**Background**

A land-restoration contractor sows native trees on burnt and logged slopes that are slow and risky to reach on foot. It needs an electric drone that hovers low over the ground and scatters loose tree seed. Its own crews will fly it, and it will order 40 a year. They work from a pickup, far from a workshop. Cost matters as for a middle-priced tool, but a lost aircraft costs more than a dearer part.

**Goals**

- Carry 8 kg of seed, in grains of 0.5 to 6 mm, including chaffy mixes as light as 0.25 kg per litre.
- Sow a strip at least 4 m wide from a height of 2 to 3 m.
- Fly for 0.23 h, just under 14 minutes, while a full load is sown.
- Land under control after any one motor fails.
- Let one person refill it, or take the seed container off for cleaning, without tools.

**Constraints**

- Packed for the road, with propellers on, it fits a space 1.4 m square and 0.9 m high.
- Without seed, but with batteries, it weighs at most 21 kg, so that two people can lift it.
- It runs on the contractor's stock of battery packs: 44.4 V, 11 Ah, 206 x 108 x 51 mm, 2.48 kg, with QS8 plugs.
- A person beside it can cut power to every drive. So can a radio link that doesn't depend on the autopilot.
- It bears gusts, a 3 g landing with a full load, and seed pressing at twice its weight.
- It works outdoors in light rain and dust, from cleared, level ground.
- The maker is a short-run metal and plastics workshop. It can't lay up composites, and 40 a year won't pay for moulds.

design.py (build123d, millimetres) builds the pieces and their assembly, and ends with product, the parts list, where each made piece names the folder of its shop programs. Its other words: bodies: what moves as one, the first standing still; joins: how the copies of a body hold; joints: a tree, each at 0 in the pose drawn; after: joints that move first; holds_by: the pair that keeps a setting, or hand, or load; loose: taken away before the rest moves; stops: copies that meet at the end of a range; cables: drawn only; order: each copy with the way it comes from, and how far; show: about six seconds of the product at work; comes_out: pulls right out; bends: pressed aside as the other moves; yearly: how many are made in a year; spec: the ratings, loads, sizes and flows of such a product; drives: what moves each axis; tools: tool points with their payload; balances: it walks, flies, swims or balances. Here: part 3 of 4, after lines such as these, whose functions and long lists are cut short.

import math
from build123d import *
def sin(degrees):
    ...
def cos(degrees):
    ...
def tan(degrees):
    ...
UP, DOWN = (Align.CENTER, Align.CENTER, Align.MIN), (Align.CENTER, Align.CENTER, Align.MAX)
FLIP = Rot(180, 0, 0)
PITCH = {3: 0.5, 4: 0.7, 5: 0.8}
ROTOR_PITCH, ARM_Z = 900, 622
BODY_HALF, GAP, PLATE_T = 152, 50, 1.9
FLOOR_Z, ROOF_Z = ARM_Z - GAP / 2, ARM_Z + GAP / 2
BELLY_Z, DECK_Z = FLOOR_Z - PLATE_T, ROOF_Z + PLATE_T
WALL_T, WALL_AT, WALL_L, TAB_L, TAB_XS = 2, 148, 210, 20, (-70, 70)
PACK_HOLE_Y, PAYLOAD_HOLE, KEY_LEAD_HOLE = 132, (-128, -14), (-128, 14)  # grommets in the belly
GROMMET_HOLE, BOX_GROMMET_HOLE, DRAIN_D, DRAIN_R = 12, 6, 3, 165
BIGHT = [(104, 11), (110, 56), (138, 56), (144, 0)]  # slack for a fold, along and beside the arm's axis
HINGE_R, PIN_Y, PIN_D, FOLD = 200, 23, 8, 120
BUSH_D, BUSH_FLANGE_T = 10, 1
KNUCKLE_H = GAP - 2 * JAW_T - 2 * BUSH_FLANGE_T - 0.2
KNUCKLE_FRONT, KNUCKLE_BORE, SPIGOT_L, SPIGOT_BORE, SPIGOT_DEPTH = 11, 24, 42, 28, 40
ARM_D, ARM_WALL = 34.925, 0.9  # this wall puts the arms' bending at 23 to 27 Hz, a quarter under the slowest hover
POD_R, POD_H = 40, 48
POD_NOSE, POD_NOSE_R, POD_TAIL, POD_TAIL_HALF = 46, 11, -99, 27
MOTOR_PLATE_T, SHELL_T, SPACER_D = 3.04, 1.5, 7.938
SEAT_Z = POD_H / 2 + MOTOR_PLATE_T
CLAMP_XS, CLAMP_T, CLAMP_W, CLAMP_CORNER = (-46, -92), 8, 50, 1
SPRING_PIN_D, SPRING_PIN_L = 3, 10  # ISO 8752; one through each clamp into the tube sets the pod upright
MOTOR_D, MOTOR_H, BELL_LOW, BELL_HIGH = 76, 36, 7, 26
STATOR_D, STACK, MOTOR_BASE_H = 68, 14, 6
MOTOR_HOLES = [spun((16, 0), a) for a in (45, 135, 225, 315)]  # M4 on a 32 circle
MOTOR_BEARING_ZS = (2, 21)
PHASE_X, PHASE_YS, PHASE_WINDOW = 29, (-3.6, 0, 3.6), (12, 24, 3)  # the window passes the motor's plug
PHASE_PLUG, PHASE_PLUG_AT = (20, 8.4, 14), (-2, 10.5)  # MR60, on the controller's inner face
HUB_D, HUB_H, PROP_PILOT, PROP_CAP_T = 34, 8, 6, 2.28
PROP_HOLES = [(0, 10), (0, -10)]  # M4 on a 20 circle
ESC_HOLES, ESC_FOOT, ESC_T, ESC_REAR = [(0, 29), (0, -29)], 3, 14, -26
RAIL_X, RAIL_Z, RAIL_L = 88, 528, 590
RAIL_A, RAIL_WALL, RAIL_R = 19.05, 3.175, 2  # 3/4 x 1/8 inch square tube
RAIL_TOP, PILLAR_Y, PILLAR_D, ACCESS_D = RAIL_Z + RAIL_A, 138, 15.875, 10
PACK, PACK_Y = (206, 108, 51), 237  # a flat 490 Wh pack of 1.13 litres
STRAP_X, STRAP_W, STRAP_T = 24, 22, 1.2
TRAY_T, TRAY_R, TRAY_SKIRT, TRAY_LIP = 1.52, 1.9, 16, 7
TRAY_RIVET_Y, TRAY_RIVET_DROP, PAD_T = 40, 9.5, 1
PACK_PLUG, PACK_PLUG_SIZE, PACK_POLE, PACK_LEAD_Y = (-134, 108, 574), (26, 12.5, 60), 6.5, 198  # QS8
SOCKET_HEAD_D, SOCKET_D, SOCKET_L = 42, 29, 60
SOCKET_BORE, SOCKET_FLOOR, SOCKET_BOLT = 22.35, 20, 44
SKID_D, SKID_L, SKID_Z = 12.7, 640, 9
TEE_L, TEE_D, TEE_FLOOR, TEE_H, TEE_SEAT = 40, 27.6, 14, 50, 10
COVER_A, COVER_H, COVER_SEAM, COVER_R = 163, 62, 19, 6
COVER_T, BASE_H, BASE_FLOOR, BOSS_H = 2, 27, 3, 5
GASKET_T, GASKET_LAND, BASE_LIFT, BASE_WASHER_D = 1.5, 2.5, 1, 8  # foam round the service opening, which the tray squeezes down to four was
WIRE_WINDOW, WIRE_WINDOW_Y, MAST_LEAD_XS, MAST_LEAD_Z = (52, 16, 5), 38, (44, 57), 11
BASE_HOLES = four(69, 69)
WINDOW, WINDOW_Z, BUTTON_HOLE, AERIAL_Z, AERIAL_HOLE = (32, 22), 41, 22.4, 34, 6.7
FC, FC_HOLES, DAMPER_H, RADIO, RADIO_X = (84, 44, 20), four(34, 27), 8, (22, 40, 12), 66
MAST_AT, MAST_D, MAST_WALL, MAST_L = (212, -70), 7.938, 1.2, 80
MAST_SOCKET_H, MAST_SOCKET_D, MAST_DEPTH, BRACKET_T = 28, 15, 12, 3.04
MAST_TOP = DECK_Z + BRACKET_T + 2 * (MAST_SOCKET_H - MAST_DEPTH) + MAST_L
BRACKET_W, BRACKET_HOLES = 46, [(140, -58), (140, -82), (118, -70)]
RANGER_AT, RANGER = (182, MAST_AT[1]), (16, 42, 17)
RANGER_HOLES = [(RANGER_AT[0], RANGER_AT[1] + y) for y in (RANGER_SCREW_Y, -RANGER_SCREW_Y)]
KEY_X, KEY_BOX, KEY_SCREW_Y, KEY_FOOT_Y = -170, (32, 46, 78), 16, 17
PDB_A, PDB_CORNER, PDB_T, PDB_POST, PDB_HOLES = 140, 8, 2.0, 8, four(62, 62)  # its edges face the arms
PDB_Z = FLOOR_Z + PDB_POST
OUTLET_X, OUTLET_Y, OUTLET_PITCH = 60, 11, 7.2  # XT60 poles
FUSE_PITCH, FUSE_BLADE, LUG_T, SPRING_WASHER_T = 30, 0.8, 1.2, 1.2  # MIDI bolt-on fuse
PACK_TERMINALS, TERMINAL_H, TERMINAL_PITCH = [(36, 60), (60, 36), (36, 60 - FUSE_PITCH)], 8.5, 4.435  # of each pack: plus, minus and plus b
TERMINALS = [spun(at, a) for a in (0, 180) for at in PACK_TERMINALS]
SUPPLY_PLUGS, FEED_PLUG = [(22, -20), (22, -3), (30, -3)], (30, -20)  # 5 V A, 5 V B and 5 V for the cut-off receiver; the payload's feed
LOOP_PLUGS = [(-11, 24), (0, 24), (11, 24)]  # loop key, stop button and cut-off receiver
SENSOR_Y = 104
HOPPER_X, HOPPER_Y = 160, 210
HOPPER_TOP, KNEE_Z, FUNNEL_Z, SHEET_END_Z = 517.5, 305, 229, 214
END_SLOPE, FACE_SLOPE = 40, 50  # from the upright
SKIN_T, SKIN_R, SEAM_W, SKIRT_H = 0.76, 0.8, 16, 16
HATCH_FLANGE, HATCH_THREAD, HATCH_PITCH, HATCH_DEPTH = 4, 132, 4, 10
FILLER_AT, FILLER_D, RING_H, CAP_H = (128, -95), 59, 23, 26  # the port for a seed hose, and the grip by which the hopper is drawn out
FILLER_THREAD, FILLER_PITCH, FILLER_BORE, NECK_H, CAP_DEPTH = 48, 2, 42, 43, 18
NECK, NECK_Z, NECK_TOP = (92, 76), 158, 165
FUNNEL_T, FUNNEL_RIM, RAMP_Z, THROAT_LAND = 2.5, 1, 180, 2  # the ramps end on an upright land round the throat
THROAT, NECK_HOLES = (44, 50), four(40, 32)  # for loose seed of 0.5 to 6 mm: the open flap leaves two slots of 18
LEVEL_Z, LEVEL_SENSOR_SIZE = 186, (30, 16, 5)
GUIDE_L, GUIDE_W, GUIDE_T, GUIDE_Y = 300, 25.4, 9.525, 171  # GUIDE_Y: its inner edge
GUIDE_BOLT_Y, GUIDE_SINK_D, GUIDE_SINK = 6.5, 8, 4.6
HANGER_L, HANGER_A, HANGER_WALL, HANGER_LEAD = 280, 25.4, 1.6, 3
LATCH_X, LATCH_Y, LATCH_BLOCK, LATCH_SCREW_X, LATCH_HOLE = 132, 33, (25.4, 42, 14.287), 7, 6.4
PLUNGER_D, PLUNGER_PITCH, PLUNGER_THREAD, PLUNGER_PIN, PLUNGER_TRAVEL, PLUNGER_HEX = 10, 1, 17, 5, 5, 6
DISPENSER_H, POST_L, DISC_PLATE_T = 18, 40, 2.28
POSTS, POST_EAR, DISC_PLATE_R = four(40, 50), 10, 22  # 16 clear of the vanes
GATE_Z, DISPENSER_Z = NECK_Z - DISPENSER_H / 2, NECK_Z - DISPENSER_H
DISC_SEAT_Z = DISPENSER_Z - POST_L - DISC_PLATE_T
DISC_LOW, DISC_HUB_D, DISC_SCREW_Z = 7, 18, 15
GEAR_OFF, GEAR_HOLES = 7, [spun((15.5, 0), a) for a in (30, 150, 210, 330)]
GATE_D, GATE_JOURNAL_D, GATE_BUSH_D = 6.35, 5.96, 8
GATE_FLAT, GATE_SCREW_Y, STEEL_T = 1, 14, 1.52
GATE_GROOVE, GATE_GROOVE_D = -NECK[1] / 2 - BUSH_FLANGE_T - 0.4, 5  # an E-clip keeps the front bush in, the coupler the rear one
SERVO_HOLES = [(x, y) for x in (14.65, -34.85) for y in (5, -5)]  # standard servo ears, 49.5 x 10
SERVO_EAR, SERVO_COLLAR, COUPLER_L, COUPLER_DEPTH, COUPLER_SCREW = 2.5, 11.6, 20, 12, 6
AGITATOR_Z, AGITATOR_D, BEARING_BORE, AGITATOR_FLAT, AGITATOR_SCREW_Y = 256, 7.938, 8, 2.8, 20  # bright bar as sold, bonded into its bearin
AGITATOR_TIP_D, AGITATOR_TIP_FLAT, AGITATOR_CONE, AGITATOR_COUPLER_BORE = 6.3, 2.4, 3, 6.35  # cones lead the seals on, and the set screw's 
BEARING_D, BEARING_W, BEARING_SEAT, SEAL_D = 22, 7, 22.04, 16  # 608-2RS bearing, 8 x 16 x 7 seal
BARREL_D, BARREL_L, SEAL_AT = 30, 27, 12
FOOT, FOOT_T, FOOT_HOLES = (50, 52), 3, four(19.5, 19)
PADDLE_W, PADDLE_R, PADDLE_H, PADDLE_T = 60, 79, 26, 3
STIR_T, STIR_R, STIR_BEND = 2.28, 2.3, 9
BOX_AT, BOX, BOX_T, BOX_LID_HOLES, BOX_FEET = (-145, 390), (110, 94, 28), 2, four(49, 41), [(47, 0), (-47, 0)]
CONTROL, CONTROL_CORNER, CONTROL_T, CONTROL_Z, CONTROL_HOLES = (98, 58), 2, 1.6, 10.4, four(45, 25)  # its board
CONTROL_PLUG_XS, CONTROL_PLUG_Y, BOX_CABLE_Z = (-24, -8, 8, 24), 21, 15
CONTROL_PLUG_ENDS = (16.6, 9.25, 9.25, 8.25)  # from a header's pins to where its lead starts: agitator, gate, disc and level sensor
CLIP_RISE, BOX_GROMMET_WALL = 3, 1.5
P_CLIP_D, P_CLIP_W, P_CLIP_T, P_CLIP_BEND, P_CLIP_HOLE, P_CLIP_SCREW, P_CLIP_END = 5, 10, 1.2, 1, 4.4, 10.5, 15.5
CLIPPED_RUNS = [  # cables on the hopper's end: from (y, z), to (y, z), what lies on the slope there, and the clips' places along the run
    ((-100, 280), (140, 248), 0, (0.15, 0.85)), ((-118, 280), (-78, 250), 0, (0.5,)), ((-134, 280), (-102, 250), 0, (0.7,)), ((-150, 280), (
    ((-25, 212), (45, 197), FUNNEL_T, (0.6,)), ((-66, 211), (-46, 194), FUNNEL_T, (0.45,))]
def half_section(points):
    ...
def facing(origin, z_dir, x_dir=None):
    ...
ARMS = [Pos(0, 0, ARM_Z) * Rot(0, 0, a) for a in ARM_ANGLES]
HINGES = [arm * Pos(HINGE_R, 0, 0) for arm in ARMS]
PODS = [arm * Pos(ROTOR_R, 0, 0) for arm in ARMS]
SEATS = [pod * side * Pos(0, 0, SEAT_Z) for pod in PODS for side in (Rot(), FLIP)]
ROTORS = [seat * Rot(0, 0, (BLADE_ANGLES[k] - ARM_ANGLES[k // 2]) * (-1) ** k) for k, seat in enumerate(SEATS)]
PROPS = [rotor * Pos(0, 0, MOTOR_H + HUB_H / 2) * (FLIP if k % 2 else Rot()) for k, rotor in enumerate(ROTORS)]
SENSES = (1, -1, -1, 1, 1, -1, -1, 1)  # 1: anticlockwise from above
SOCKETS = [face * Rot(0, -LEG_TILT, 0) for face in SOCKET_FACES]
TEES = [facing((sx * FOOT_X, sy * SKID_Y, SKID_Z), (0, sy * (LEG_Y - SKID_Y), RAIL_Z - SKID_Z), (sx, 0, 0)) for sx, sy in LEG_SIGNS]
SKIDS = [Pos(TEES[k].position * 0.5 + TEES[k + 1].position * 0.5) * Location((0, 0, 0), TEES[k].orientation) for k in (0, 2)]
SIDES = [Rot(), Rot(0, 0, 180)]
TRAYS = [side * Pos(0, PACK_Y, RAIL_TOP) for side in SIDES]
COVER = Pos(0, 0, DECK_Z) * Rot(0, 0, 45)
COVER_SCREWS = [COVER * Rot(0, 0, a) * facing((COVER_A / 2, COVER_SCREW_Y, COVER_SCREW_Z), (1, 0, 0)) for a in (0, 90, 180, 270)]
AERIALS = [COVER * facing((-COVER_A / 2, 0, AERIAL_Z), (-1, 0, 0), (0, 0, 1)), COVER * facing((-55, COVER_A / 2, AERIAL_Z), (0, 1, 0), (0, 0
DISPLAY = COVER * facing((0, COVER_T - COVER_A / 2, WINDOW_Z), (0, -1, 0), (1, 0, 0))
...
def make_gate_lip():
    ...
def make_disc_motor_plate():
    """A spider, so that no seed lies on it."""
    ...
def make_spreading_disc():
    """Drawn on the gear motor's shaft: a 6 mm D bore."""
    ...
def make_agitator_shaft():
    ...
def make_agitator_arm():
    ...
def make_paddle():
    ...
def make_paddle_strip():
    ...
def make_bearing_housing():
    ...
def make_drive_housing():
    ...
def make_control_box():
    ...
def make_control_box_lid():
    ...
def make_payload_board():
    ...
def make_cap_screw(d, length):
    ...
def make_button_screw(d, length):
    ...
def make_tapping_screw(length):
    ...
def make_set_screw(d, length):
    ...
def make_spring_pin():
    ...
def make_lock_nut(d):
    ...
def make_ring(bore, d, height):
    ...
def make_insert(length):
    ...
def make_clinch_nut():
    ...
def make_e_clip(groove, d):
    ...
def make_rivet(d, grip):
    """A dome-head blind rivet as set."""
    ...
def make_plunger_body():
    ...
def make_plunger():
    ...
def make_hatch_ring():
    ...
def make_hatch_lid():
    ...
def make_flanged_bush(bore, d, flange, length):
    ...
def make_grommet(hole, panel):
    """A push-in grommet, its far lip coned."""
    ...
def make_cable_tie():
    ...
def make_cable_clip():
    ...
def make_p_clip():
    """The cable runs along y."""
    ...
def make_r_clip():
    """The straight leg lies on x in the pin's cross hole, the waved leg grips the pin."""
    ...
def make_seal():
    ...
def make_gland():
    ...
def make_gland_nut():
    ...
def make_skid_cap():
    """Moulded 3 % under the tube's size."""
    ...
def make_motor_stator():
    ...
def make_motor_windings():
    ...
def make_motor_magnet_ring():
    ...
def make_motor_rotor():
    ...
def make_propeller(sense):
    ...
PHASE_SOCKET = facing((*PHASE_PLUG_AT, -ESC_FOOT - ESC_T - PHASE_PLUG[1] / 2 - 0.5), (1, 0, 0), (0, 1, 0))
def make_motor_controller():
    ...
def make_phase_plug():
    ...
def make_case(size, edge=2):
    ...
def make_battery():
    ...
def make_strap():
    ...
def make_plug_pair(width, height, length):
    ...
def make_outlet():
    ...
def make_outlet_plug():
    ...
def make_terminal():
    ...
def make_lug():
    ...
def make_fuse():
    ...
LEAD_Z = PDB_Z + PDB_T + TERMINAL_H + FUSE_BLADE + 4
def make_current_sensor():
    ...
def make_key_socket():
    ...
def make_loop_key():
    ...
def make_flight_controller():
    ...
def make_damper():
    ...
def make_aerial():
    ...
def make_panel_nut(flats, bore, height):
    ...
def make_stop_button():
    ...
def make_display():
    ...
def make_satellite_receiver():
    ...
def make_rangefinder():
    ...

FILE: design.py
def make_board_plug(ways, upright):
    """A JST XH header with its plug, about the middle of its pins."""
    with BuildPart() as plug:
        with Locations((0, 0 if upright else 3.5, 0)):
            Box(2.5 * ways + 2.4, 5.8 if upright else 11.5, 9.8 if upright else 6.1, align=UP)
    return plug.part


def make_power_plug():
    """A side-entry Micro-Fit 3.0 header of three ways with its plug, about the middle of its pins."""
    with BuildPart() as plug:
        with Locations((0, 4, 0)):
            Box(12.6, 9.9, 5.6, align=UP)
        with Locations((0, 12.6, 0)):
            Box(9.9, 8, 5.6, align=UP)
    return plug.part


def make_sensor_plug():
    """A side-entry JST PH header of three ways with its plug, about the middle of its pins."""
    with BuildPart() as plug:
        with Locations((0, 2.45, 0)):
            Box(7.9, 7.6, 4.8, align=UP)
        with Locations((0, 7.25, 0.3)):
            Box(7.8, 2, 4.5, align=UP)
    return plug.part


# Bought: payload drives
def make_servo_case():
    with BuildPart() as case:
        with Locations((-10.1, 0, -26.7)):
            Box(40.4, 20, 36.7, align=UP)
        fillet(case.edges().filter_by(Axis.Z), 1)
        with BuildSketch():
            with Locations((-10.1, 0)):
                RectangleRounded(54.5, 20, 1.6)
            with Locations(*SERVO_HOLES):
                Circle(2.2, mode=Mode.SUBTRACT)
        extrude(amount=SERVO_EAR)
        Cylinder(6.5, SERVO_COLLAR, align=UP)
        with Locations((0, 0, SERVO_COLLAR)):
            Hole(3.05, 2)
    return case.part


def make_servo_output():
    with BuildPart() as output:
        with Locations((0, 0, SERVO_COLLAR - 2)):
            Cylinder(2.95, 5.8, align=UP)
        with Locations((0, 0, SERVO_COLLAR + 3.8)):
            Hole(3 / 2, 5.2)
    return output.part


def make_coupler(bore):
    """From a 25-tooth servo spline to a shaft, whose end goes in at z = 0."""
    with BuildPart() as coupler:
        revolve(half_section([(bore / 2, 0), (8, 0), (8, COUPLER_L), (2.95, COUPLER_L), (2.95, COUPLER_L - 3.5), (1.6, COUPLER_L - 3.5), (1.6, COUPLER_L - 5), (bore / 2, COUPLER_L - 5)]), Axis.Z)
        with Locations(facing((8, 0, COUPLER_SCREW), (1, 0, 0))):
            Hole(4 / 2, 8)
    return coupler.part


def make_gear_motor():
    with BuildPart() as motor:
        with Locations((0, -GEAR_OFF, 0)):
            Cylinder(18.5, 19, align=DOWN)
            Cylinder(17.25, 49.8, align=DOWN)
            fillet(motor.edges().filter_by(GeomType.CIRCLE).group_by(Axis.Z)[0], 2)
            Cylinder(5, 52.3, align=DOWN)
            with Locations(*GEAR_HOLES):
                Hole(3 / 2, 3)
            with Locations((11, 0, -49.8), (-11, 0, -49.8)):
                Box(0.5, 3, 6, align=DOWN)
        Cylinder(6, 6, align=UP)
        Cylinder(3.03, 12, mode=Mode.SUBTRACT)
    return motor.part


def make_gear_motor_shaft():
    with BuildPart() as shaft:
        revolve(half_section([(0, -5.9), (3, -5.9), (3, 20.5), (2.5, 21), (0, 21)]), Axis.Z)
        with Locations((0, 2.5, 9)):
            Box(6, 6, 12, align=(Align.CENTER, Align.MIN, Align.MIN), mode=Mode.SUBTRACT)
    return shaft.part


# Places of the smaller parts
HINGE_BUSHES = [hinge * Pos(0, PIN_Y, 0) * side * Pos(0, 0, KNUCKLE_H / 2) for hinge in HINGES for side in (Rot(), FLIP)]
HINGE_PINS = [hinge * Pos(0, PIN_Y, GAP / 2) for hinge in HINGES]
LOCKS = [hinge * Pos(0, -PIN_Y, GAP / 2) * Rot(0, 0, 135) for hinge in HINGES]
LOCK_CLIPS = [lock * Pos(0, 0, LOCK_CLIP_Z) * FLIP for lock in LOCKS]
GUIDE_NUTS = nuts(GUIDE_BOLTS, GUIDE_T - GUIDE_SINK + RAIL_A)
STOP_PINS = [guide * Pos(x, y, SPRING_PIN_L - GUIDE_T) for guide, (x, y) in zip(GUIDES, GUIDE_PIN_HOLES[::-1])]
PLUNGER = LATCH * Pos(0, LATCH_Y, LATCH_BLOCK[2])
PHASE_PLUGS = [seat * Pos(0, 0, -MOTOR_PLATE_T) * PHASE_SOCKET for seat in SEATS]
PACK_PLUGS = [facing((PACK_PLUG[0], way * PACK_PLUG[1], PACK_PLUG[2]), (0, way, 0), (1, 0, 0)) for way in (1, -1)]
SENSORS = [side * Pos(LUGS[0].position.X, SENSOR_Y, FLOOR_Z) * Rot(0, 0, 90) for side in SIDES]
DAMPERS = [Pos(x, y, DECK_Z + BOSS_H) for x, y in FC_HOLES]
FC_Z, RADIO_Z = DECK_Z + BOSS_H + DAMPER_H, DECK_Z + BASE_FLOOR
CLAMPS = [pod * facing((x, 0, 0), (1, 0, 0), (0, 1, 0)) for pod in PODS for x in CLAMP_XS]
GROMMETS = [Pos(x, y, BELLY_Z) * FLIP for x, y in LEAD_HOLES]
BOX_GROMMETS = [CONTROL_BOX * facing((x, -BOX[1] / 2, BOX_CABLE_Z), (0, -1, 0)) for x in CONTROL_PLUG_XS]
GLAND = CONTROL_BOX * facing((0, BOX[1] / 2, BOX_CABLE_Z), (0, 1, 0), (1, 0, 0))
KEY_TOP = Pos(KEY_X, 0, FLOOR_Z + KEY_BOX[2])
GATE_BUSHES = [GATE * side * Pos(0, 0, NECK[1] / 2) for side in (Rot(), FLIP)]
COUPLER_SCREWS = [coupler * facing((flat + 5, 0, COUPLER_SCREW), (1, 0, 0)) for coupler, flat in zip(COUPLERS, (AGITATOR_TIP_FLAT, GATE_SET_FLAT))]
SPLINE_SCREWS = [coupler * Pos(0, 0, COUPLER_L - 5) * FLIP for coupler in COUPLERS]
SKID_CAPS = [skid * facing((way * SKID_L / 2, 0, 0), (way, 0, 0)) for skid in SKIDS for way in (1, -1)]
WALLS = [Rot(0, 0, a) * facing((0, WALL_T / 2 - WALL_AT, ARM_Z), (0, -1, 0), (1, 0, 0)) for a in (0, 90, 180, 270)]
HOUSING_NUTS, FUNNEL_NUTS = nuts(HOUSING_SCREWS, FOOT_T + SKIN_T), nuts(FUNNEL_SCREWS, FUNNEL_T + SKIN_T)
BOX_NUTS, PADDLE_NUTS = nuts(BOX_SCREWS, BOX_T + SKIN_T), nuts(PADDLE_SCREWS, STEEL_T + PADDLE_T + STIR_T)
POD_NUTS, LEG_NUTS, SKID_NUTS = nuts(POD_BOLTS, 2 * SEAT_Z), nuts(LEG_BOLTS, SOCKET_D), nuts(SKID_BOLTS, 2 * TEE_SEAT)
DISC_SET = DISC_MOTOR * facing((0, DISC_HUB_D / 2 - 0.5, DISC_SCREW_Z), (0, 1, 0))
PAYLOAD_PLUG = facing((-230, -30, 498), (-sin(30), 0, -cos(30)), (0, 1, 0))
MAST_FOOT = Pos(*MAST_AT, DECK_Z + BRACKET_T)
CABLE_CLIPS = [facing(a + (b - a) * along, (-cos(END_SLOPE), 0, -sin(END_SLOPE)), b - a)
               for start, end, under, shares in CLIPPED_RUNS for a, b in [(slope_point(*start, under), slope_point(*end, under))] for along in shares]

if __name__ == "__main__":
    m3x5, m3x6, m3x8, m3x10, m3x12, m3x25 = (make_button_screw(3, length) for length in (5, 6, 8, 10, 12, 25))
    m4x8, m4x16, m5x10 = make_button_screw(4, 8), make_button_screw(4, 16), make_button_screw(5, 10)
    nut3, nut4, tapping = make_lock_nut(3), make_lock_nut(4), make_tapping_screw(9.5)
    clip, bearing, servo, servo_output = make_e_clip(6, 12), make_ring(8, 19, 6), make_servo_case(), make_servo_output()
    radio, spring_pin = make_case(RADIO), make_spring_pin()

    def each(piece, places):
        return [place * piece for place in places]

    assembly = Compound(children=[
        Pos(0, 0, BELLY_Z) * make_bottom_plate(),  # Bottom plate-1
        Pos(0, 0, ROOF_Z) * make_top_plate(),  # Top plate-1
        *each(make_side_wall(), WALLS),  # Side wall
        *each(make_standoff(), [Pos(x, y, FLOOR_Z) for x, y in PILLARS]),  # Standoff
        *each(m5x10, [Pos(x, y, DECK_Z) for x, y in PILLARS]),  # Standoff screw, thread lock
        *each(make_clinch_nut(), [Pos(x, y, ROOF_Z) * FLIP for x, y in DECK_NUTS]),  # Deck nut
        *each(make_grommet(GROMMET_HOLE, PLATE_T), GROMMETS),  # Grommet
        Pos(*PAYLOAD_HOLE, FLOOR_Z + 5.1) * Rot(-90, 0, 0) * make_cable_tie(),  # Cable tie-1
        *each(make_clevis(), HINGES),  # Clevis
        *each(m4x8, CLEVIS_SCREWS),  # Clevis screw, thread lock
        *each(make_hinge_pin(), HINGE_PINS),  # Hinge pin
        *each(clip, [pin * Pos(0, 0, PIN_GROOVE - 0.75) * Rot(0, 0, 180) for pin in HINGE_PINS]),  # Hinge clip
        *each(make_fold_lock_pin(), LOCKS),  # Fold lock pin
        *each(make_r_clip(), LOCK_CLIPS),  # Fold lock clip
        *each(make_knuckle(), HINGES),  # Knuckle
        *each(make_flanged_bush(PIN_D, BUSH_D, 15, 10), HINGE_BUSHES),  # Hinge bush
        *each(make_arm_tube(), [hinge * facing((KNUCKLE_FRONT, 0, 0), (1, 0, 0), (0, 0, -1)) for hinge in HINGES]),  # Arm tube
        *each(make_rivet(4, (ARM_D - SPIGOT_BORE) / 2 + 0.1), ARM_RIVETS),  # Arm rivet
        *each(make_arm_fairing(), [pod * facing((POD_TAIL - 0.2, 0, 0), (-1, 0, 0), (0, 0, 1)) for pod in PODS]),  # Arm fairing
        *each(make_tube_clamp(), CLAMPS),  # Tube clamp
        *each(spring_pin, [pod * Pos(x, 0, POD_H / 2 - 0.5) for pod in PODS for x in CLAMP_XS]),  # Clamp pin
        *each(make_pod_shell(), [pod * Pos(0, 0, -POD_H / 2) for pod in PODS]),  # Pod shell
        *each(make_pod_spacer(), [pod * Pos(POD_NOSE, 0, -POD_H / 2) for pod in PODS]),  # Pod spacer
        *each(make_motor_plate(), [seat * Pos(0, 0, -MOTOR_PLATE_T) for seat in SEATS]),  # Motor plate
        *each(make_cap_screw(3, 60), POD_BOLTS),  # Pod bolt
        *each(nut3, POD_NUTS),  # Pod nut
        *each(make_motor_stator(), SEATS),  # Motor stator
        *each(make_motor_windings(), SEATS),  # Motor windings
        *each(bearing, [seat * Pos(0, 0, z) for seat in SEATS for z in MOTOR_BEARING_ZS]),  # Motor bearing
        *each(make_motor_rotor(), ROTORS),  # Motor rotor
        *each(make_motor_magnet_ring(), ROTORS),  # Motor magnet ring
        *each(m4x8, MOTOR_SCREWS),  # Motor screw, thread lock
        *each(make_motor_controller(), [seat * Pos(0, 0, -MOTOR_PLATE_T) for seat in SEATS]),  # Motor controller
        *each(m3x6, ESC_SCREWS),  # Motor controller screw, thread lock
        *each(make_phase_plug(), PHASE_PLUGS),  # Phase plug
        *each(make_propeller(1), [prop for prop, sense in zip(PROPS, SENSES) if sense > 0]),  # Propeller CCW
        *each(make_propeller(-1), [prop for prop, sense in zip(PROPS, SENSES) if sense < 0]),  # Propeller CW
        *each(make_propeller_cap(), [rotor * Pos(0, 0, MOTOR_H + HUB_H) for rotor in ROTORS]),  # Propeller cap
        *each(m4x16, PROP_SCREWS),  # Propeller screw, thread lock

        *each(make_pillar(), [Pos(x, y, RAIL_TOP) for x, y in PILLARS]),  # Pillar
        *each(make_carrier_rail(), [side * Pos(RAIL_X, 0, RAIL_Z) for side in SIDES]),  # Carrier rail
        *each(make_cap_screw(5, 80), RAIL_BOLTS),  # Rail bolt, thread lock
        *each(make_hopper_guide(), GUIDES),  # Hopper guide
        *each(make_cap_screw(4, 30), GUIDE_BOLTS),  # Guide bolt
        *each(nut4, GUIDE_NUTS),  # Guide nut
        *each(spring_pin, STOP_PINS),  # Stop pin
        LATCH * make_latch_block(),  # Latch block-1
        *each(make_cap_screw(4, 16), LATCH_SCREWS),  # Latch screw, nylon patch
        PLUNGER * make_plunger_body(),  # Latch body-1
        PLUNGER * make_plunger(),  # Latch plunger-1
        *each(make_battery_tray(), TRAYS),  # Battery tray
        *each(make_rivet(3.2, TRAY_T + RAIL_WALL), TRAY_RIVETS),  # Tray rivet
        *each(make_battery_pad(), [tray * Pos(0, 0, TRAY_T) for tray in TRAYS]),  # Battery pad
        *each(make_battery(), [tray * Pos(0, 0, TRAY_T + PAD_T) for tray in TRAYS]),  # Battery
        *each(make_strap(), [tray * Pos(x, 0, 0) for tray in TRAYS for x in (STRAP_X, -STRAP_X)]),  # Battery strap
        *each(make_plug_pair(*PACK_PLUG_SIZE), PACK_PLUGS),  # Battery plug
        *each(make_plug_holder(), HOLDERS),  # Plug holder
        *each(tapping, HOLDER_SCREWS),  # Holder screw
        *each(make_leg_socket(), SOCKETS),  # Leg socket
        *each(make_cap_screw(5, 12), SOCKET_SCREWS),  # Socket screw, thread lock
        *each(make_leg(), [socket * Pos(0, 0, -SOCKET_FLOOR) for socket in SOCKETS]),  # Leg
        *each(make_cap_screw(4, 35), LEG_BOLTS),  # Leg bolt
        *each(nut4, LEG_NUTS),  # Leg nut
        *each(make_skid_tee(), TEES),  # Skid tee
        *each(make_skid(), SKIDS),  # Skid
        *each(m3x25, SKID_BOLTS),  # Skid bolt
        *each(nut3, SKID_NUTS),  # Skid nut
        *each(make_skid_cap(), SKID_CAPS),  # Skid cap
        PDB * make_distribution_board(),  # Distribution board-1
        *each(make_ring(3, 6, PDB_POST), [PDB * Pos(x, y, -PDB_POST) for x, y in PDB_HOLES]),  # Board spacer
        *each(m3x5, [PDB * Pos(x, y, 0) * side for side in (Pos(0, 0, BELLY_Z - PDB_Z) * FLIP, Pos(0, 0, PDB_T)) for x, y in PDB_HOLES]),  # Board screw, thread lock
        *each(make_outlet(), OUTLETS),  # Motor outlet
        *each(make_outlet_plug(), OUTLETS),  # Motor plug
        *each(make_terminal(), [PDB_TOP * Pos(x, y, 0) for x, y in TERMINALS]),  # Power terminal
        *each(make_fuse(), FUSES),  # Main fuse
        *each(make_lug(), LUGS),  # Cable lug
        *each(make_ring(5.1, 9.2, SPRING_WASHER_T), TERMINAL_WASHERS),  # Terminal washer
        *each(m5x10, [washer * Pos(0, 0, SPRING_WASHER_T) for washer in TERMINAL_WASHERS]),  # Terminal screw
        *each(make_board_plug(4, upright=True), [PDB_TOP * Pos(x, y, 0) * Rot(0, 0, 90) for x, y in SUPPLY_PLUGS]),  # Supply connector
        PDB_TOP * Pos(*FEED_PLUG, 0) * Rot(0, 0, 90) * make_board_plug(5, upright=True),  # Feed connector-1
        *each(make_board_plug(2, upright=True), [PDB_TOP * Pos(x, y, 0) for x, y in LOOP_PLUGS]),  # Loop connector
        *each(make_current_sensor(), SENSORS),  # Current sensor
        Pos(KEY_X, 0, FLOOR_Z) * make_key_housing(),  # Key housing-1
        KEY_TOP * make_key_socket(),  # Key socket-1
        *each(tapping, [*[KEY_TOP * Pos(0, y, 2.5) for y in (KEY_SCREW_Y, -KEY_SCREW_Y)], *[Pos(KEY_X, y, BELLY_Z) * FLIP for y in (KEY_FOOT_Y, -KEY_FOOT_Y)]]),  # Key housing screw
        KEY_TOP * Pos(0, 0, 2.5) * make_loop_key(),  # Loop key-1
        *each(make_insert(4), DAMPERS),  # Damper insert
        *each(make_damper(), DAMPERS),  # Damper
        Pos(0, 0, FC_Z) * make_flight_controller(),  # Flight controller-1
        *each(m3x5, [Pos(x, y, FC_Z + 2) for x, y in FC_HOLES]),  # Damper screw, thread lock
        Pos(RADIO_X, 0, RADIO_Z) * radio,  # Telemetry radio-1
        Pos(-RADIO_X, 0, RADIO_Z) * radio,  # Control receiver-1
        Pos(0, RADIO_X, RADIO_Z) * Rot(0, 0, 90) * radio,  # Cut-off receiver-1
        COVER * make_deck_gasket(),  # Deck gasket-1
        *each(make_ring(3.2, BASE_WASHER_D, BASE_LIFT), [COVER * Pos(x, y) for x, y in BASE_HOLES]),  # Base washer
        COVER * make_avionics_base(),  # Avionics base-1
        *each(m3x8, [COVER * Pos(x, y, BASE_FLOOR) for x, y in BASE_HOLES]),  # Base screw, nylon patch
        COVER * make_avionics_lid(),  # Avionics lid-1
        *each(tapping, COVER_SCREWS),  # Lid screw
        *each(make_aerial(), AERIALS),  # Aerial
        *each(make_panel_nut(8, 6.35, 2), nuts(AERIALS, COVER_T)),  # Aerial nut
        COVER * Pos(0, 0, COVER_H) * make_stop_button(),  # Stop button-1
        COVER * Pos(0, 0, COVER_H - COVER_T) * FLIP * make_panel_nut(25, 22, 3),  # Button nut-1
        DISPLAY * make_display(),  # Status display-1
        Pos(0, 0, DECK_Z) * make_mast_bracket(),  # Mast bracket-1
        *each(m3x8, [Pos(x, y, DECK_Z + BRACKET_T) for x, y in BRACKET_HOLES]),  # Bracket screw, thread lock
        *each(m3x8, [Pos(x, y, DECK_Z) * FLIP for x, y in RANGER_HOLES]),  # Rangefinder screw, nylon patch
        Pos(*RANGER_AT, DECK_Z + BRACKET_T) * make_rangefinder(),  # Rangefinder-1
        *each(make_mast_socket(), [MAST_FOOT, Pos(*MAST_AT, MAST_TOP) * FLIP]),  # Mast socket
        Pos(*MAST_AT, DECK_Z) * FLIP * m4x8,  # Mast screw, thread lock-1
        MAST_FOOT * Pos(0, 0, MAST_SOCKET_H - MAST_DEPTH) * make_mast(),  # Mast-1
        Pos(*MAST_AT, MAST_TOP) * make_satellite_receiver(),  # Satellite receiver-1
        *each(make_hopper_face(), FACES),  # Hopper face
        ENDS[0] * make_hopper_end(),  # Hopper end-1
        ENDS[1] * make_hopper_box_end(),  # Hopper box end-1
        TOP * make_hopper_top(),  # Hopper top-1
        *each(make_rivet(3.2, 2 * SKIN_T), SEAM_RIVETS + SKIRT_RIVETS),  # Hopper rivet
        *each(make_hanger(), HANGERS),  # Hanger
        *each(make_rivet(3.2, 2 * SKIN_T + HANGER_WALL), HANGER_RIVETS),  # Hanger rivet
        HATCH * make_hatch_ring(),  # Hatch ring-1
        HATCH * make_hatch_lid(),  # Hatch lid-1
        *each(make_rivet(3.2, SKIN_T + HATCH_FLANGE), HATCH_RIVETS),  # Hatch rivet
        Pos(*FILLER_AT, HOPPER_TOP - SKIN_T) * make_filler_neck(),  # Filler neck-1
        Pos(*FILLER_AT, HOPPER_TOP) * make_filler_ring(),  # Filler ring-1
        Pos(*FILLER_AT, HOPPER_TOP - SKIN_T + NECK_H - CAP_DEPTH) * make_filler_cap(),  # Filler cap-1
        Pos() * make_funnel(),  # Funnel-1
        *each(m3x8, FUNNEL_SCREWS),  # Funnel screw
        *each(nut3, FUNNEL_NUTS),  # Funnel nut
        *each(make_insert(6), [Pos(x, y, NECK_Z) * FLIP for x, y in NECK_HOLES]),  # Funnel insert
        LEVEL_SENSOR * make_case(LEVEL_SENSOR_SIZE),  # Level sensor-1
        *each(make_cable_clip(), CABLE_CLIPS),  # Cable clip
        BARRELS[0] * make_bearing_housing(),  # Bearing housing-1
        BARRELS[1] * make_drive_housing(),  # Drive housing-1
        *each(m3x10, HOUSING_SCREWS),  # Housing screw
        *each(nut3, HOUSING_NUTS),  # Housing nut
        *each(make_seal(), [barrel * Pos(0, 0, SEAL_AT) for barrel in BARRELS]),  # Shaft seal
        *each(make_ring(12.6, BEARING_D, BEARING_W), [barrel * Pos(0, 0, BARREL_L - BEARING_W) for barrel in BARRELS]),  # Bearing outer ring
        *each(make_ring(BEARING_BORE, 12.5, BEARING_W), [barrel * Pos(0, 0, BARREL_L - BEARING_W) for barrel in BARRELS]),  # Bearing inner ring
        AGITATOR * make_agitator_shaft(),  # Agitator shaft-1
        STIRRER * make_agitator_arm(),  # Agitator arm-1
        *each(m4x8, [STIRRER * Pos(0, y, STIR_T) for y in (AGITATOR_SCREW_Y, -AGITATOR_SCREW_Y)]),  # Agitator screw, thread lock
        PADDLE * make_paddle(),  # Paddle-1
        PADDLE * Pos(0, 0, PADDLE_T) * make_paddle_strip(),  # Paddle strip-1
        *each(m3x12, PADDLE_SCREWS),  # Paddle screw
        *each(nut3, PADDLE_NUTS),  # Paddle nut
        AGITATOR_SERVO * servo,  # Agitator servo-1
        AGITATOR_SERVO * servo_output,  # Agitator servo output-1
        COUPLERS[0] * make_coupler(AGITATOR_COUPLER_BORE),  # Agitator coupler-1
        GATE_SERVO * servo,  # Gate servo-1
        GATE_SERVO * servo_output,  # Gate servo output-1
        COUPLERS[1] * make_coupler(6),  # Gate coupler-1
        *each(m3x6, SPLINE_SCREWS),  # Spline screw, thread lock
        *each(make_set_screw(4, 5), COUPLER_SCREWS),  # Coupler set screw, thread lock
        *each(make_ring(3.2, 7, 0.5), SERVO_WASHERS),  # Servo washer
        *each(tapping, [washer * Pos(0, 0, 0.5) for washer in SERVO_WASHERS]),  # Servo screw
        Pos(0, 0, GATE_Z) * make_dispenser_body(),  # Dispenser body-1
        *each(m3x25, [Pos(x, y, DISPENSER_Z) * FLIP for x, y in NECK_HOLES]),  # Dispenser screw, nylon patch
        *each(make_flanged_bush(6, GATE_BUSH_D, 12, 6), GATE_BUSHES),  # Gate bush
        GATE * make_gate_shaft(),  # Gate shaft-1
        GATE * Pos(0, 0, GATE_GROOVE - 0.75) * make_e_clip(GATE_GROOVE_D, 11),  # Gate clip-1
        Pos(0, 0, GATE_Z + GATE_FLAT) * make_gate_flap(),  # Gate flap-1
        Pos(0, 0, GATE_Z + GATE_FLAT + STEEL_T) * make_gate_lip(),  # Gate lip-1
        *each(m3x5, [Pos(0, y, GATE_Z + GATE_FLAT + STEEL_T) for y in (GATE_SCREW_Y, -GATE_SCREW_Y)]),  # Flap screw, thread lock
        *each(make_ring(3, 6, POST_L), [Pos(x, y, DISPENSER_Z - POST_L) for x, y in POSTS]),  # Post
        *each(m3x25, [Pos(x, y, NECK_Z) for x, y in POSTS]),  # Post screw, nylon patch
        *each(m3x8, [Pos(x, y, DISC_SEAT_Z) * FLIP for x, y in POSTS]),  # Spreader screw, thread lock
        DISC_MOTOR * make_disc_motor_plate(),  # Disc motor plate-1
        DISC_MOTOR * make_gear_motor(),  # Disc motor-1
        DISC_MOTOR * make_gear_motor_shaft(),  # Disc motor shaft-1
        *each(m3x5, [DISC_MOTOR * Pos(x, y - GEAR_OFF, DISC_PLATE_T) for x, y in GEAR_HOLES]),  # Disc motor screw, thread lock
        DISC_MOTOR * make_spreading_disc(),  # Spreading disc-1
        DISC_SET * make_insert(4),  # Disc insert-1
        DISC_SET * make_set_screw(3, 6),  # Disc set screw, nylon patch-1
        CONTROL_BOX * make_control_box(),  # Control box-1
        *each(m3x8, BOX_SCREWS),  # Box screw
        *each(nut3, BOX_NUTS),  # Box nut
        CONTROL_BOARD * make_payload_board(),  # Payload board-1
        CONTROL_PLUGS[0] * make_board_plug(5, upright=False),  # Inlet connector-1
        CONTROL_PLUGS[1] * make_power_plug(),  # Agitator connector-1
        CONTROL_PLUGS[2] * make_board_plug(3, upright=False),  # Payload connector-1
        CONTROL_PLUGS[3] * make_board_plug(2, upright=False),  # Disc connector-1
        CONTROL_PLUGS[4] * make_sensor_plug(),  # Level connector-1
        *each(tapping, [CONTROL_BOARD * Pos(x, y, CONTROL_T) for x, y in CONTROL_HOLES]),  # Payload board screw
        GLAND * make_gland(),  # Cable gland-1
        GLAND * Pos(0, 0, -BOX_T) * FLIP * make_gland_nut(),  # Gland nut-1
        *each(make_grommet(BOX_GROMMET_HOLE, BOX_GROMMET_WALL), BOX_GROMMETS + BASE_GROMMETS),  # Box grommet
        CONTROL_BOX * Pos(0, 0, BOX[2]) * make_control_box_lid(),  # Control box lid-1
        *each(tapping, [CONTROL_BOX * Pos(x, y, BOX[2] + BOX_T) for x, y in BOX_LID_HOLES]),  # Box lid screw
        PAYLOAD_PLUG * make_plug_pair(14, 14, 44),  # Payload plug-1
        LEAD_CLIP * make_p_clip(),  # Lead clip-1
        LEAD_RIVET * make_rivet(4, 2 * P_CLIP_T + 0.2 + SKIN_T),  # Lead clip rivet-1
    ])


# Product
def named(piece, *numbers):
    return [f"{piece}-{n}" for n in numbers or (1,)]


def share(piece, count, k):
    """The copies that belong to the k-th of several like groups."""
    return named(piece, *range(k * count + 1, (k + 1) * count + 1))


def axis_of(place, direction=(0, 0, 1)):
    return [round(v, 5) for v in (place * Pos(direction)).position - place.position]


def at(place, *point):
    return (place * Pos(*point)).position if point else place.position


def put(copies, way=(0, 0, 1), travel=80):
    return {"put": copies, "from": list(way), "travel": travel}


def drive_in(piece, places, first=1, travel=30, direction=(0, 0, 1)):
    """A step for each direction from which these copies go in."""
    steps = {}
    for k, place in enumerate(places):
        steps.setdefault(tuple(axis_of(place, direction)), []).append(f"{piece}-{first + k}")
    return [put(copies, way, travel) for way, copies in steps.items()]


def group(name, steps, way=(0, 0, 1), travel=120):
    return [{"group": name, "steps": steps}, put(["@" + name], way, travel)]


def copies_in(steps):
    return [copy for step in steps for copy in (copies_in(step["steps"]) if "steps" in step else step["put"]) if not copy.startswith("@")]


def cable(d, finish, *corners, on="frame"):
    """Straight runs between corners, bent to 3.2 diameters. A corner is a point on the body named, or (body, point)."""
    points = [(c[0], Vector(c[1])) if isinstance(c, tuple) and isinstance(c[0], str) else (on, Vector(c)) for c in corners]
    ways = [(b[1] - a[1]).normalized() for a, b in zip(points, points[1:])]
    through = [(*points[0], ways[0])]
    for (body, point), before, after in zip(points[1:], ways, ways[1:]):
        back = 3.2 * d * tan(before.get_angle(after) / 2)
        through += [(body, point - before * back, before), (body, point + after * back, after)] if back > 0.6 else [(body, point, before)]
    through.append((*points[-1], ways[-1]))
    return {"d": d, "finish": finish, "through": [[body, [round(v, 2) for v in point], [round(v, 4) for v in way]] for body, point, way in through]}


def arm_cables(k):
    """Plus, minus and signal for both controllers of an arm, each with a bight that the fold draws out, and the phase wires."""
    arm, hinge, pod, body, cables = ARMS[k], HINGES[k], PODS[k], f"arm {k + 1}", []
    outlet_z, side = PDB_Z + PDB_T + 4.2 - ARM_Z, 1 if k < 2 else -1

    def along(y, level):
        return [at(hinge, -22, y, 5.5 * level), (body, at(hinge, 8, y, 5.5 * level)), (body, at(pod, -110, y, 5.5 * level)), (body, at(pod, -60, y, 9.5 * level)), (body, at(pod, ESC_REAR, y, 9.5 * level))]

    for level in (1, -1):
        for y, finish in ((3.6, "red silicone"), (-3.6, "black silicone")):
            start = level * OUTLET_Y + y
            bight = [at(arm, x + level * y * sx, level * side_y + y, z) for (x, side_y), sx, z in zip(BIGHT, (-0.6, -0.6, 0.6, 0.6), (outlet_z, 5.5 * level, 5.5 * level, 5.5 * level))]
            cables.append(cable(3.5, finish, at(arm, OUTLET_X + 28, start, outlet_z), *bight, *along(y, level)))
        x = (1 if k in (0, 3) else -1) * (19 + 2.5 * level)
        drop = [(x, side * FC[1] / 2, FC_PORT_Z), (x, side * WIRE_WINDOW_Y, FC_PORT_Z), (x, side * WIRE_WINDOW_Y, ARM_Z + 12 + 2 * level)]
        cables.append(cable(2, "white plastic", *drop, *[at(arm, x, level * side_y, 12 + 2 * level) for x, side_y in BIGHT], *along(0, level)))
    for seat, plug in zip(SEATS[2 * k:2 * k + 2], PHASE_PLUGS[2 * k:2 * k + 2]):
        cables += [cable(3, "black silicone", at(seat, PHASE_X, y, BELL_LOW), at(seat, PHASE_X + 5, y + 7, PHASE_SOCKET.position.Z - MOTOR_PLATE_T), at(plug, y, 0, PHASE_PLUG[2] + 5),
                         at(plug, y, 0, PHASE_PLUG[2]), on=body) for y in PHASE_YS]
    return cables


def pack_cables(k):
    """Plus and minus of a pack: to its plug, and from there under the belly to the board."""
    way, (x, y, z), half, cables = (1, -1)[k], PACK_PLUG, PACK_PLUG_SIZE[2] / 2, []
    for n, finish, step in ((2 * k, "red silicone", way * PACK_POLE), (2 * k + 1, "black silicone", -way * PACK_POLE)):
        hole, lug, lane = LEAD_HOLES[n], at(LUGS[n], -22, 0, 4), way * (y - half - 28 + step)
        cables += [cable(6, finish, (-PACK[0] / 2, way * (PACK_LEAD_Y - step), z), (x + step, way * (PACK_LEAD_Y - step), z), (x + step, way * (y + half), z)),
                   cable(6, finish, (x + step, way * (y - half), z), (x + step, lane, z), (hole[0], lane, z), (*hole, z), (*hole, lug.Z), lug)]
    return cables


def payload_cable(k, *ending, d=2.6):
    """From the control box down the hopper's end, and along its slope."""
    start, y = at(CONTROL_PLUGS[k + 1], 0, CONTROL_PLUG_ENDS[k], PLUG_LEAD_Z), BOX_AT[0] - CONTROL_PLUG_XS[k]
    return cable(d, "black plastic", start, (start.X, y, 330), (-HOPPER_X - 3, y, 303), *ending, on="hopper")


def riser(d, finish, start, x, z, *ending, y=WIRE_WINDOW_Y):
    """From the power bay up through a window of the avionics base, to the height z."""
    return cable(d, finish, start, (start.X, start.Y, BAY_LEAD_Z), (x, y, BAY_LEAD_Z), (x, y, z), *ending)


PLUG_LEAD_Z, BAY_LEAD_Z = BOX_CABLE_Z - CONTROL_Z - CONTROL_T, ROOF_Z - 6
FC_PORT_Z, FC_SIDE, FC_TOP, RADIO_PORT_Z = FC_Z + 9, FC[1] / 2, FC_Z + FC[2], RADIO_Z + 8
SUPPLY_TOPS, LOOP_TOPS, FEED_TOP = [at(PDB_TOP, x, y, 9.8) for x, y in SUPPLY_PLUGS], [at(PDB_TOP, x, y, 9.8) for x, y in LOOP_PLUGS], at(PDB_TOP, *FEED_PLUG, 9.8)
DISPLAY_BACK, AERIAL_BACKS = at(DISPLAY, 0, 0, -5), [at(aerial, 0, 0, -7) for aerial in AERIALS]
BUTTON_LEAD_Z, CUT_OFF_Y, AGITATOR_LEAD = DECK_Z + COVER_H - 21, RADIO_X - RADIO[0] / 2, at(AGITATOR_SERVO, 10.1, 0, -22.7)


def clipped(k):
    start, end, under, _ = CLIPPED_RUNS[k]
    return [slope_point(*point, under + CLIP_RISE) for point in (start, end)]


# Rails and loads:
#   44.4 V: two 12S packs in parallel, each by a QS8 plug and 8 AWG leads through its own current sensor and 80 A fuse to two 85 A terminals. A pack gives 38 A in mean hover,
#     50 A with a full hopper, and 100 A for the 10 s that the motors bear their peak (30 A in the windings, 25 A from the rail); one pack alone lands the aircraft
#   44.4 V, 25 A each at most: eight XT60 outlets, each behind a 40 A fuse and a MOSFET, 14 AWG pairs through the folds to the 60 A motor controllers; three phase wires and an MR60 plug to each motor
#   stop loop: loop key, stop button and the cut-off receiver's relay lie in series, and feed the gates of those MOSFETs and of the payload's. Any of them takes the power off every drive
#     without the flight controller: key and button while the aircraft is handled, the radio while the rotors turn
#   5 V A and 5 V B, 1.5 A each: two fused converters on the distribution board feed the flight controller, which feeds radios, display, satellite receiver, rangefinder and current sensors;
#     5 V B also feeds the cut-off receiver
#   signal: a twisted pair from the flight controller to the opto-coupler of each motor controller
#   44.4 V, 0.5 A at work, 2.4 A with three drives stalled, fused at 3 A: feeds the payload board through the payload plug, with both 3.3 V serial lines of the flight controller
#   payload board, a 5 A converter for each drive: 7.4 V to the agitator servo (4 A stalled), 6.8 V to the gate servo (2.5 A), 12 V through a MOSFET to the disc motor (2 A);
#     3.3 V to its microcontroller and the level sensor. No two of its plugs are alike: XH of five ways for the feed, three for the gate and two for the disc, Micro-Fit for the agitator, PH for the sensor
# Each lead of several cores is drawn as one round cable, and the braided sleeve that guides the wires in each fold is left off
CABLES = [
    *[c for k in range(4) for c in arm_cables(k)], *pack_cables(0), *pack_cables(1),
    *[riser(2.4, "red plastic", top, x, FC_PORT_Z, (x, FC_SIDE, FC_PORT_Z)) for top, x in zip(SUPPLY_TOPS, (11, 6))],
    *[riser(2, "black plastic", at(sensor, 0, 0, LEAD_Z + 10 - FLOOR_Z), -way * 11, FC_PORT_Z, (-way * 11, way * FC_SIDE, FC_PORT_Z), y=way * WIRE_WINDOW_Y) for sensor, way in zip(SENSORS, (1, -1))],
    *[riser(2, "red plastic", top, x, RADIO_PORT_Z, (x, CUT_OFF_Y, RADIO_PORT_Z), y=WIRE_WINDOW_Y + 4) for top, x in ((SUPPLY_TOPS[2], 9), (LOOP_TOPS[2], -5))],
    riser(2, "red plastic", LOOP_TOPS[1], 0, BUTTON_LEAD_Z, (0, 11, BUTTON_LEAD_Z)),
    cable(3, "red plastic", LOOP_TOPS[0], (LOOP_TOPS[0].X, LOOP_TOPS[0].Y, 632), (*KEY_LEAD_HOLE, 632), (*KEY_LEAD_HOLE, 582), (KEY_X, 0, 582), at(KEY_TOP, 0, 0, -14)),
    cable(P_CLIP_D, "white plastic", FEED_TOP, (FEED_TOP.X, FEED_TOP.Y, 635), (*PAYLOAD_HOLE, 635), (*PAYLOAD_HOLE, 574), ("hopper", at(PAYLOAD_PLUG, 0, 0, -36)), ("hopper", at(PAYLOAD_PLUG, 0, 0, -22))),
    cable(P_CLIP_D, "white plastic", at(PAYLOAD_PLUG, 0, 0, 22), at(PAYLOAD_PLUG, 0, 0, 51), *[end - Vector(P_CLIP_D / 2 + P_CLIP_T, 0, 0) for end in LEAD_ENDS], at(GLAND, 0, 0, 43),
          at(CONTROL_PLUGS[0], 0, 9.25, PLUG_LEAD_Z), on="hopper"),
    *[cable(1.4, finish, (way * FC[0] / 2, y, FC_PORT_Z), (way * (RADIO_X - 6), y, FC_PORT_Z), (way * (RADIO_X - 6), y, RADIO_Z + RADIO[2]))
      for way in (1, -1) for y, finish in ((-1.5, "black plastic"), (0, "red plastic"), (1.5, "white plastic"))],

    cable(1.8, "black plastic", AERIAL_BACKS[0], at(AERIALS[0], 0, 0, -18), (50, -30, DECK_Z + AERIAL_Z), (RADIO_X, -12, DECK_Z + AERIAL_Z), (RADIO_X, -12, RADIO_Z + RADIO[2])),
    cable(1.8, "black plastic", AERIAL_BACKS[1], at(AERIALS[1], 0, 0, -18), (-RADIO_X, -5, DECK_Z + AERIAL_Z), (-RADIO_X, -5, RADIO_Z + RADIO[2])),
    cable(2, "black plastic", DISPLAY_BACK, at(DISPLAY, 0, 0, -20), (28, -14, FC_TOP + 10), (28, -14, FC_TOP)),
    cable(2.4, "black plastic", (8, -FC_SIDE, FC_PORT_Z), (8, -52, FC_PORT_Z), at(BASE_GROMMETS[0], 0, 0, -24), at(BASE_GROMMETS[0], 0, 0, 14), (128, -42, DECK_Z + 6.5),
          (MAST_AT[0] - 4, -42, DECK_Z + 6.5), (MAST_AT[0] - 4, MAST_AT[1] + 10, DECK_Z + 6.5), (MAST_AT[0] - 4, MAST_AT[1] + 10, MAST_TOP)),
    cable(2, "black plastic", (FC[0] / 2, -12, FC_PORT_Z + 4), at(COVER, MAST_LEAD_XS[1], -58, 20), at(BASE_GROMMETS[1], 0, 0, -8), at(BASE_GROMMETS[1], 0, 0, 14), (160, RANGER_AT[1], DECK_Z + MAST_LEAD_Z),
          (RANGER_AT[0] - RANGER[0] / 2, RANGER_AT[1], DECK_Z + MAST_LEAD_Z)),
    payload_cable(0, *clipped(0), (-70, 175, 246), (-30, AGITATOR_LEAD.Y, 246), (-30, AGITATOR_LEAD.Y, 280), (0, AGITATOR_LEAD.Y, 280), AGITATOR_LEAD),
    payload_cable(1, *clipped(1), slope_point(-55, 235, 8), *clipped(4), (-62, 93.7, 166), (-62, 93.7, GATE_Z), at(GATE_SERVO, -30.3, 0, -22.7)),
    payload_cable(2, *clipped(2), slope_point(-85, 235, 8), *clipped(5), (-83, -30, 175), (-67, -GEAR_OFF, 106), (-44, -GEAR_OFF, 64), (-26, -GEAR_OFF, DISC_SEAT_Z - 53), (-11.25, -GEAR_OFF, DISC_SEAT_Z - 53)),
    payload_cable(3, *clipped(3), slope_point(-110, 235, 8), slope_point(-60, LEVEL_Z, 5), slope_point(-LEVEL_SENSOR_SIZE[0] / 2, LEVEL_Z, 5), d=2.2),
]


def made(material, finish, **more):
    return {"material": material, "finish": finish, **more}


def bought(name, material, finish, grams, *threads, **more):
    return {"bought": name, "material": material, "finish": finish, "grams": grams, **({"threads": list(threads)} if threads else {}), **more}


def thread(d, start, end, male=False, pitch=None):
    return {"male": male, "d": d, "pitch": pitch or PITCH[d], "from": list(start), "to": list(end)}


ALU, SHEET, STEEL, FREE_CUTTING, WHITE, BLACK = "aluminium 6061-T6", "aluminium 5052-H32", "stainless steel 304", "stainless steel 303", "white paint", "black anodised"
MADE = {
    "Bottom plate": made(ALU, WHITE), "Top plate": made(ALU, WHITE), "Side wall": made("ASA", "white plastic"), "Standoff": made(ALU, "aluminium"),
    "Clevis": made(ALU, WHITE), "Hinge pin": made("stainless steel 420", "stainless steel"), "Fold lock pin": made(FREE_CUTTING, "stainless steel"),
    "Knuckle": made(ALU, WHITE), "Arm tube": made(ALU, WHITE),
    "Arm fairing": made("ASA", "white plastic"), "Tube clamp": made(ALU, "aluminium"), "Pod shell": made("ASA", "white plastic"), "Pod spacer": made(ALU, "aluminium"),
    "Motor plate": made(ALU, WHITE), "Propeller cap": made(ALU, BLACK), "Pillar": made(ALU, BLACK), "Carrier rail": made(ALU, BLACK), "Battery tray": made(SHEET, BLACK),
    "Battery pad": made("rubber EPDM", "black rubber"), "Leg socket": made(ALU, BLACK), "Leg": made(ALU, BLACK), "Skid tee": made("ASA", "black plastic"), "Skid": made(ALU, BLACK),
    "Distribution board": made("FR4", "black plastic"), "Key housing": made("ASA", "white plastic"), "Avionics base": made("ASA", "white plastic"), "Avionics lid": made("ASA", "white plastic"),
    "Mast bracket": made(ALU, WHITE), "Mast socket": made(ALU, BLACK), "Mast": made(ALU, BLACK),
    "Hopper face": made(SHEET, BLACK), "Hopper end": made(SHEET, "#9c8868 anodised"), "Hopper box end": made(SHEET, "#9c8868 anodised"), "Hopper top": made(SHEET, BLACK), "Hanger": made(ALU, BLACK),
    "Hopper guide": made("acetal (POM)", "black plastic"), "Latch block": made(ALU, BLACK), "Plug holder": made("ASA", "white plastic"), "Deck gasket": made("foam", "black foam"),
    "Filler neck": made("acetal (POM)", "black plastic", threads=[thread(FILLER_THREAD, (0, 0, NECK_RELIEF), (0, 0, NECK_H), True, FILLER_PITCH)]),
    "Filler ring": made("acetal (POM)", "black plastic", threads=[thread(FILLER_THREAD, (0, 0, 0), (0, 0, RING_H), pitch=FILLER_PITCH)]),
    "Filler cap": made("acetal (POM)", "black plastic", threads=[thread(FILLER_THREAD, (0, 0, 0), (0, 0, CAP_DEPTH - NECK_RELIEF), pitch=FILLER_PITCH)]),
    "Funnel": made("ASA", "#b4b4ba plastic"), "Bearing housing": made("ASA", "black plastic"), "Drive housing": made("ASA", "black plastic"),
    "Agitator shaft": made(FREE_CUTTING, "stainless steel"), "Agitator arm": made(STEEL, "stainless steel"), "Paddle": made("rubber EPDM", "black rubber"),
    "Paddle strip": made(STEEL, "stainless steel"),
    "Dispenser body": made("ASA", "dark grey plastic"), "Gate shaft": made(FREE_CUTTING, "stainless steel"), "Gate flap": made(STEEL, "stainless steel"), "Gate lip": made("rubber NBR", "black rubber"),
    "Disc motor plate": made(ALU, BLACK), "Spreading disc": made("ASA", "light grey plastic"),
    "Control box": made("ASA", "white plastic"), "Control box lid": made("ASA", "white plastic"), "Payload board": made("FR4", "green plastic"),
}
STANDARD = {
    "ISO7380 M3x5": ["Board screw, thread lock", "Damper screw, thread lock", "Flap screw, thread lock", "Disc motor screw, thread lock"],
    "ISO7380 M3x6": ["Motor controller screw, thread lock", "Spline screw, thread lock"],
    "ISO7380 M3x8": ["Funnel screw", "Box screw", "Base screw, nylon patch", "Bracket screw, thread lock", "Rangefinder screw, nylon patch", "Spreader screw, thread lock"],
    "ISO7380 M3x10": ["Housing screw"], "ISO7380 M3x12": ["Paddle screw"], "ISO7380 M3x25": ["Skid bolt", "Dispenser screw, nylon patch", "Post screw, nylon patch"],
    "ISO7380 M4x8": ["Clevis screw, thread lock", "Motor screw, thread lock", "Mast screw, thread lock", "Agitator screw, thread lock"], "ISO7380 M4x16": ["Propeller screw, thread lock"],
    "ISO7380 M5x10": ["Standoff screw, thread lock", "Terminal screw"],
    "ISO4762 M3x60": ["Pod bolt"], "ISO4762 M4x16": ["Latch screw, nylon patch"], "ISO4762 M4x30": ["Guide bolt"], "ISO4762 M4x35": ["Leg bolt"],
    "ISO4762 M5x12": ["Socket screw, thread lock"], "ISO4762 M5x80": ["Rail bolt, thread lock"],
    "ISO4026 M3x6": ["Disc set screw, nylon patch"], "ISO4026 M4x5": ["Coupler set screw, thread lock"],
    "ISO10511 M3": ["Pod nut", "Skid nut", "Funnel nut", "Housing nut", "Paddle nut", "Box nut"], "ISO10511 M4": ["Leg nut", "Guide nut"],
    "ISO7089 M3": ["Servo washer"], "TAPPING 2.9x9.5": ["Payload board screw", "Key housing screw", "Lid screw", "Servo screw", "Box lid screw", "Holder screw"],
    "DIN6799 5": ["Gate clip"], "DIN6799 6": ["Hinge clip"], "CLINCH M3": ["Deck nut"], "INSERT M3x6": ["Funnel insert"], "INSERT M3x4": ["Disc insert", "Damper insert"],
}
MOTOR = "brushless outrunner motor 6814, 120 KV, 44.4 V, 30 A, sealed bearings, sensorless"
AGITATOR_DRIVE, GATE_DRIVE = "hobby servo standard 65 g, digital, 7.4 V, 270 deg, 3.2 N m", "hobby servo standard 60 g, digital, 6.8 V, 180 deg, 2 N m"
DISC_DRIVE, BUTTON, AERIAL = "gear motor 37 mm, 12 V, 1000 rpm, 0.04 N m", "stop button 22 mm, latching, normally closed, IP65", "whip aerial with SMA bulkhead and elbow"
SMALL_RIVET, GLAND_NAME = "dome head blind rivet ISO15977 3.2 x 6, aluminium", "cable gland M12 x 1.5, nylon, for cable 3 to 6.5"
PLUNGER_NAME, HATCH_NAME = "index plunger M10x1, pin 5, travel 5, with rest position", "screw-out deck plate 5 inch, with O-ring"
BEARING_NAME = "ball bearing 608-2RS, 8 x 22 x 7, sealed on both sides"
SPLINE_THREAD = thread(3, (0, 0, SERVO_COLLAR + 3.8), (0, 0, SERVO_COLLAR - 1.4))
UNITS = {
    "Motor stator": bought(MOTOR, "aluminium 7075", "aluminium", 38, *[thread(4, (x, y, 0), (x, y, MOTOR_BASE_H)) for x, y in MOTOR_HOLES]),
    "Motor windings": bought(MOTOR, "copper on silicon steel", "copper", 150), "Motor bearing": bought(MOTOR, "steel", "steel", 7),
    "Motor rotor": bought(MOTOR, "aluminium and steel", "aluminium", 45, *[thread(4, (x, y, MOTOR_H), (x, y, MOTOR_H - 7)) for x, y in PROP_HOLES]),
    "Motor magnet ring": bought(MOTOR, "steel and magnets", "black anodised", 68),
    "Motor controller": bought("brushless speed controller 12S 50 V 60 A, opto-coupled, potted IP67, with heat sink and MR60 socket", "aluminium", "black anodised", 55),
    "Phase plug": bought("MR60 plug, 3 poles, 30 A", "pa6", "yellow plastic", 4),
    "Propeller CCW": bought("carbon propeller 28 x 9.2, anticlockwise", "carbon fibre", "#2a2a2e plastic", 80), "Propeller CW": bought("carbon propeller 28 x 9.2, clockwise", "carbon fibre", "#2a2a2e plastic", 80),
    "Fold lock clip": bought("R-clip DIN11024, 1.6 mm stainless wire, on an 8 mm pin", "stainless spring steel 301", "stainless steel", 1.3, flexible=True),
    "Hinge bush": bought("flanged plain bush 8 x 10 x 10, flange 15, plastic", "filled pa6 with solid lubricant", "dark grey plastic", 0.55),
    "Gate bush": bought("flanged plain bush 6 x 8 x 6, flange 12, plastic", "filled pa6 with solid lubricant", "dark grey plastic", 0.3),
    **{name: bought("dome head blind rivet ISO15977 4 x 8, aluminium", "aluminium AlMg3.5", "aluminium", 0.6, set=True) for name in ("Arm rivet", "Lead clip rivet")},
    **{name: bought(SMALL_RIVET, "aluminium AlMg3.5", BLACK, 0.3, set=True) for name in ("Hopper rivet", "Hanger rivet")},
    **{name: bought("dome head blind rivet ISO15977 3.2 x 8, aluminium", "aluminium AlMg3.5", BLACK, 0.35, set=True) for name in ("Tray rivet", "Hatch rivet")},
    **{name: bought("slotted spring pin ISO 8752 3 x 10, heavy duty, stainless", "stainless spring steel 301", "stainless steel", 0.33, flexible=True) for name in ("Clamp pin", "Stop pin")},
    "Latch body": bought(PLUNGER_NAME, "zinc steel", "zinc steel", 10, thread(PLUNGER_D, (0, 0, -1), (0, 0, -PLUNGER_THREAD), True, PLUNGER_PITCH)),
    "Latch plunger": bought(PLUNGER_NAME, "steel pin, blackened, with a pa6 knob", "black plastic", 10),
    "Hatch ring": bought(HATCH_NAME, "abs", "black plastic", 49),
    "Hatch lid": bought(HATCH_NAME, "abs", "black plastic", 63),
    "Grommet": bought("rubber grommet for a 12 mm hole, 12 x 8, 2 mm panel", "rubber", "black rubber", 0.95, flexible=True),
    "Lead clip": bought("nylon P-clip 5 mm, 10 wide, M4", "pa6", "white plastic", 0.6, flexible=True),
    "Box grommet": bought("rubber grommet for a 6 mm hole, 6 x 4, 1.5 mm panel", "rubber", "black rubber", 0.23, flexible=True),
    "Cable tie": bought("cable tie 3.6 x 140, nylon, 180 N", "pa66", "black plastic", 0.71, flexible=True),
    "Cable clip": bought("self-adhesive clip 10 x 10 for a cable of 2 to 3 mm", "pa66", "black plastic", 0.2),
    "Cable gland": bought(GLAND_NAME, "pa6", "white plastic", 4, thread(12, (0, 0, 0), (0, 0, -8), True, 1.5)),
    "Gland nut": bought("gland locknut M12 x 1.5, nylon", "pa6", "white plastic", 1, thread(12, (0, 0, 0), (0, 0, 5), pitch=1.5)),
    "Skid cap": bought("tube cap for 12.7 mm tube", "rubber EPDM", "black rubber", 2),
    "Battery": bought("lithium polymer battery 12S 44.4 V 11 Ah, with protection and thermistor", "lithium polymer cells", "#46d24c plastic", 2480),
    "Battery strap": bought("hook and loop battery strap 22 mm", "fabric", "black fabric", 9),
    "Battery plug": bought("QS8-S anti-spark plug pair, 110 A continuous", "pa6", "yellow plastic", 42),
    "Payload plug": bought("sealed in-line plug pair, 4 poles, 60 V 5 A", "pa6", "#f0e6b4 plastic", 12),
    "Motor outlet": bought("XT60PW-F board socket, 30 A continuous", "pa6", "yellow plastic", 4), "Motor plug": bought("XT60 plug, 30 A continuous", "pa6", "yellow plastic", 4),
    "Power terminal": bought("solder screw terminal M5, REDCUBE 74655095, 85 A continuous", "brass", "tin", 6, thread(5, (0, 0, TERMINAL_H), (0, 0, 0))),
    "Main fuse": bought("MIDI bolt-on fuse 80 A, 58 V, M5 at 30", "copper", "tin", 9),
    "Base washer": bought("nylon washer M3, 3.2 x 8 x 1", "pa66", "white plastic", 0.05),
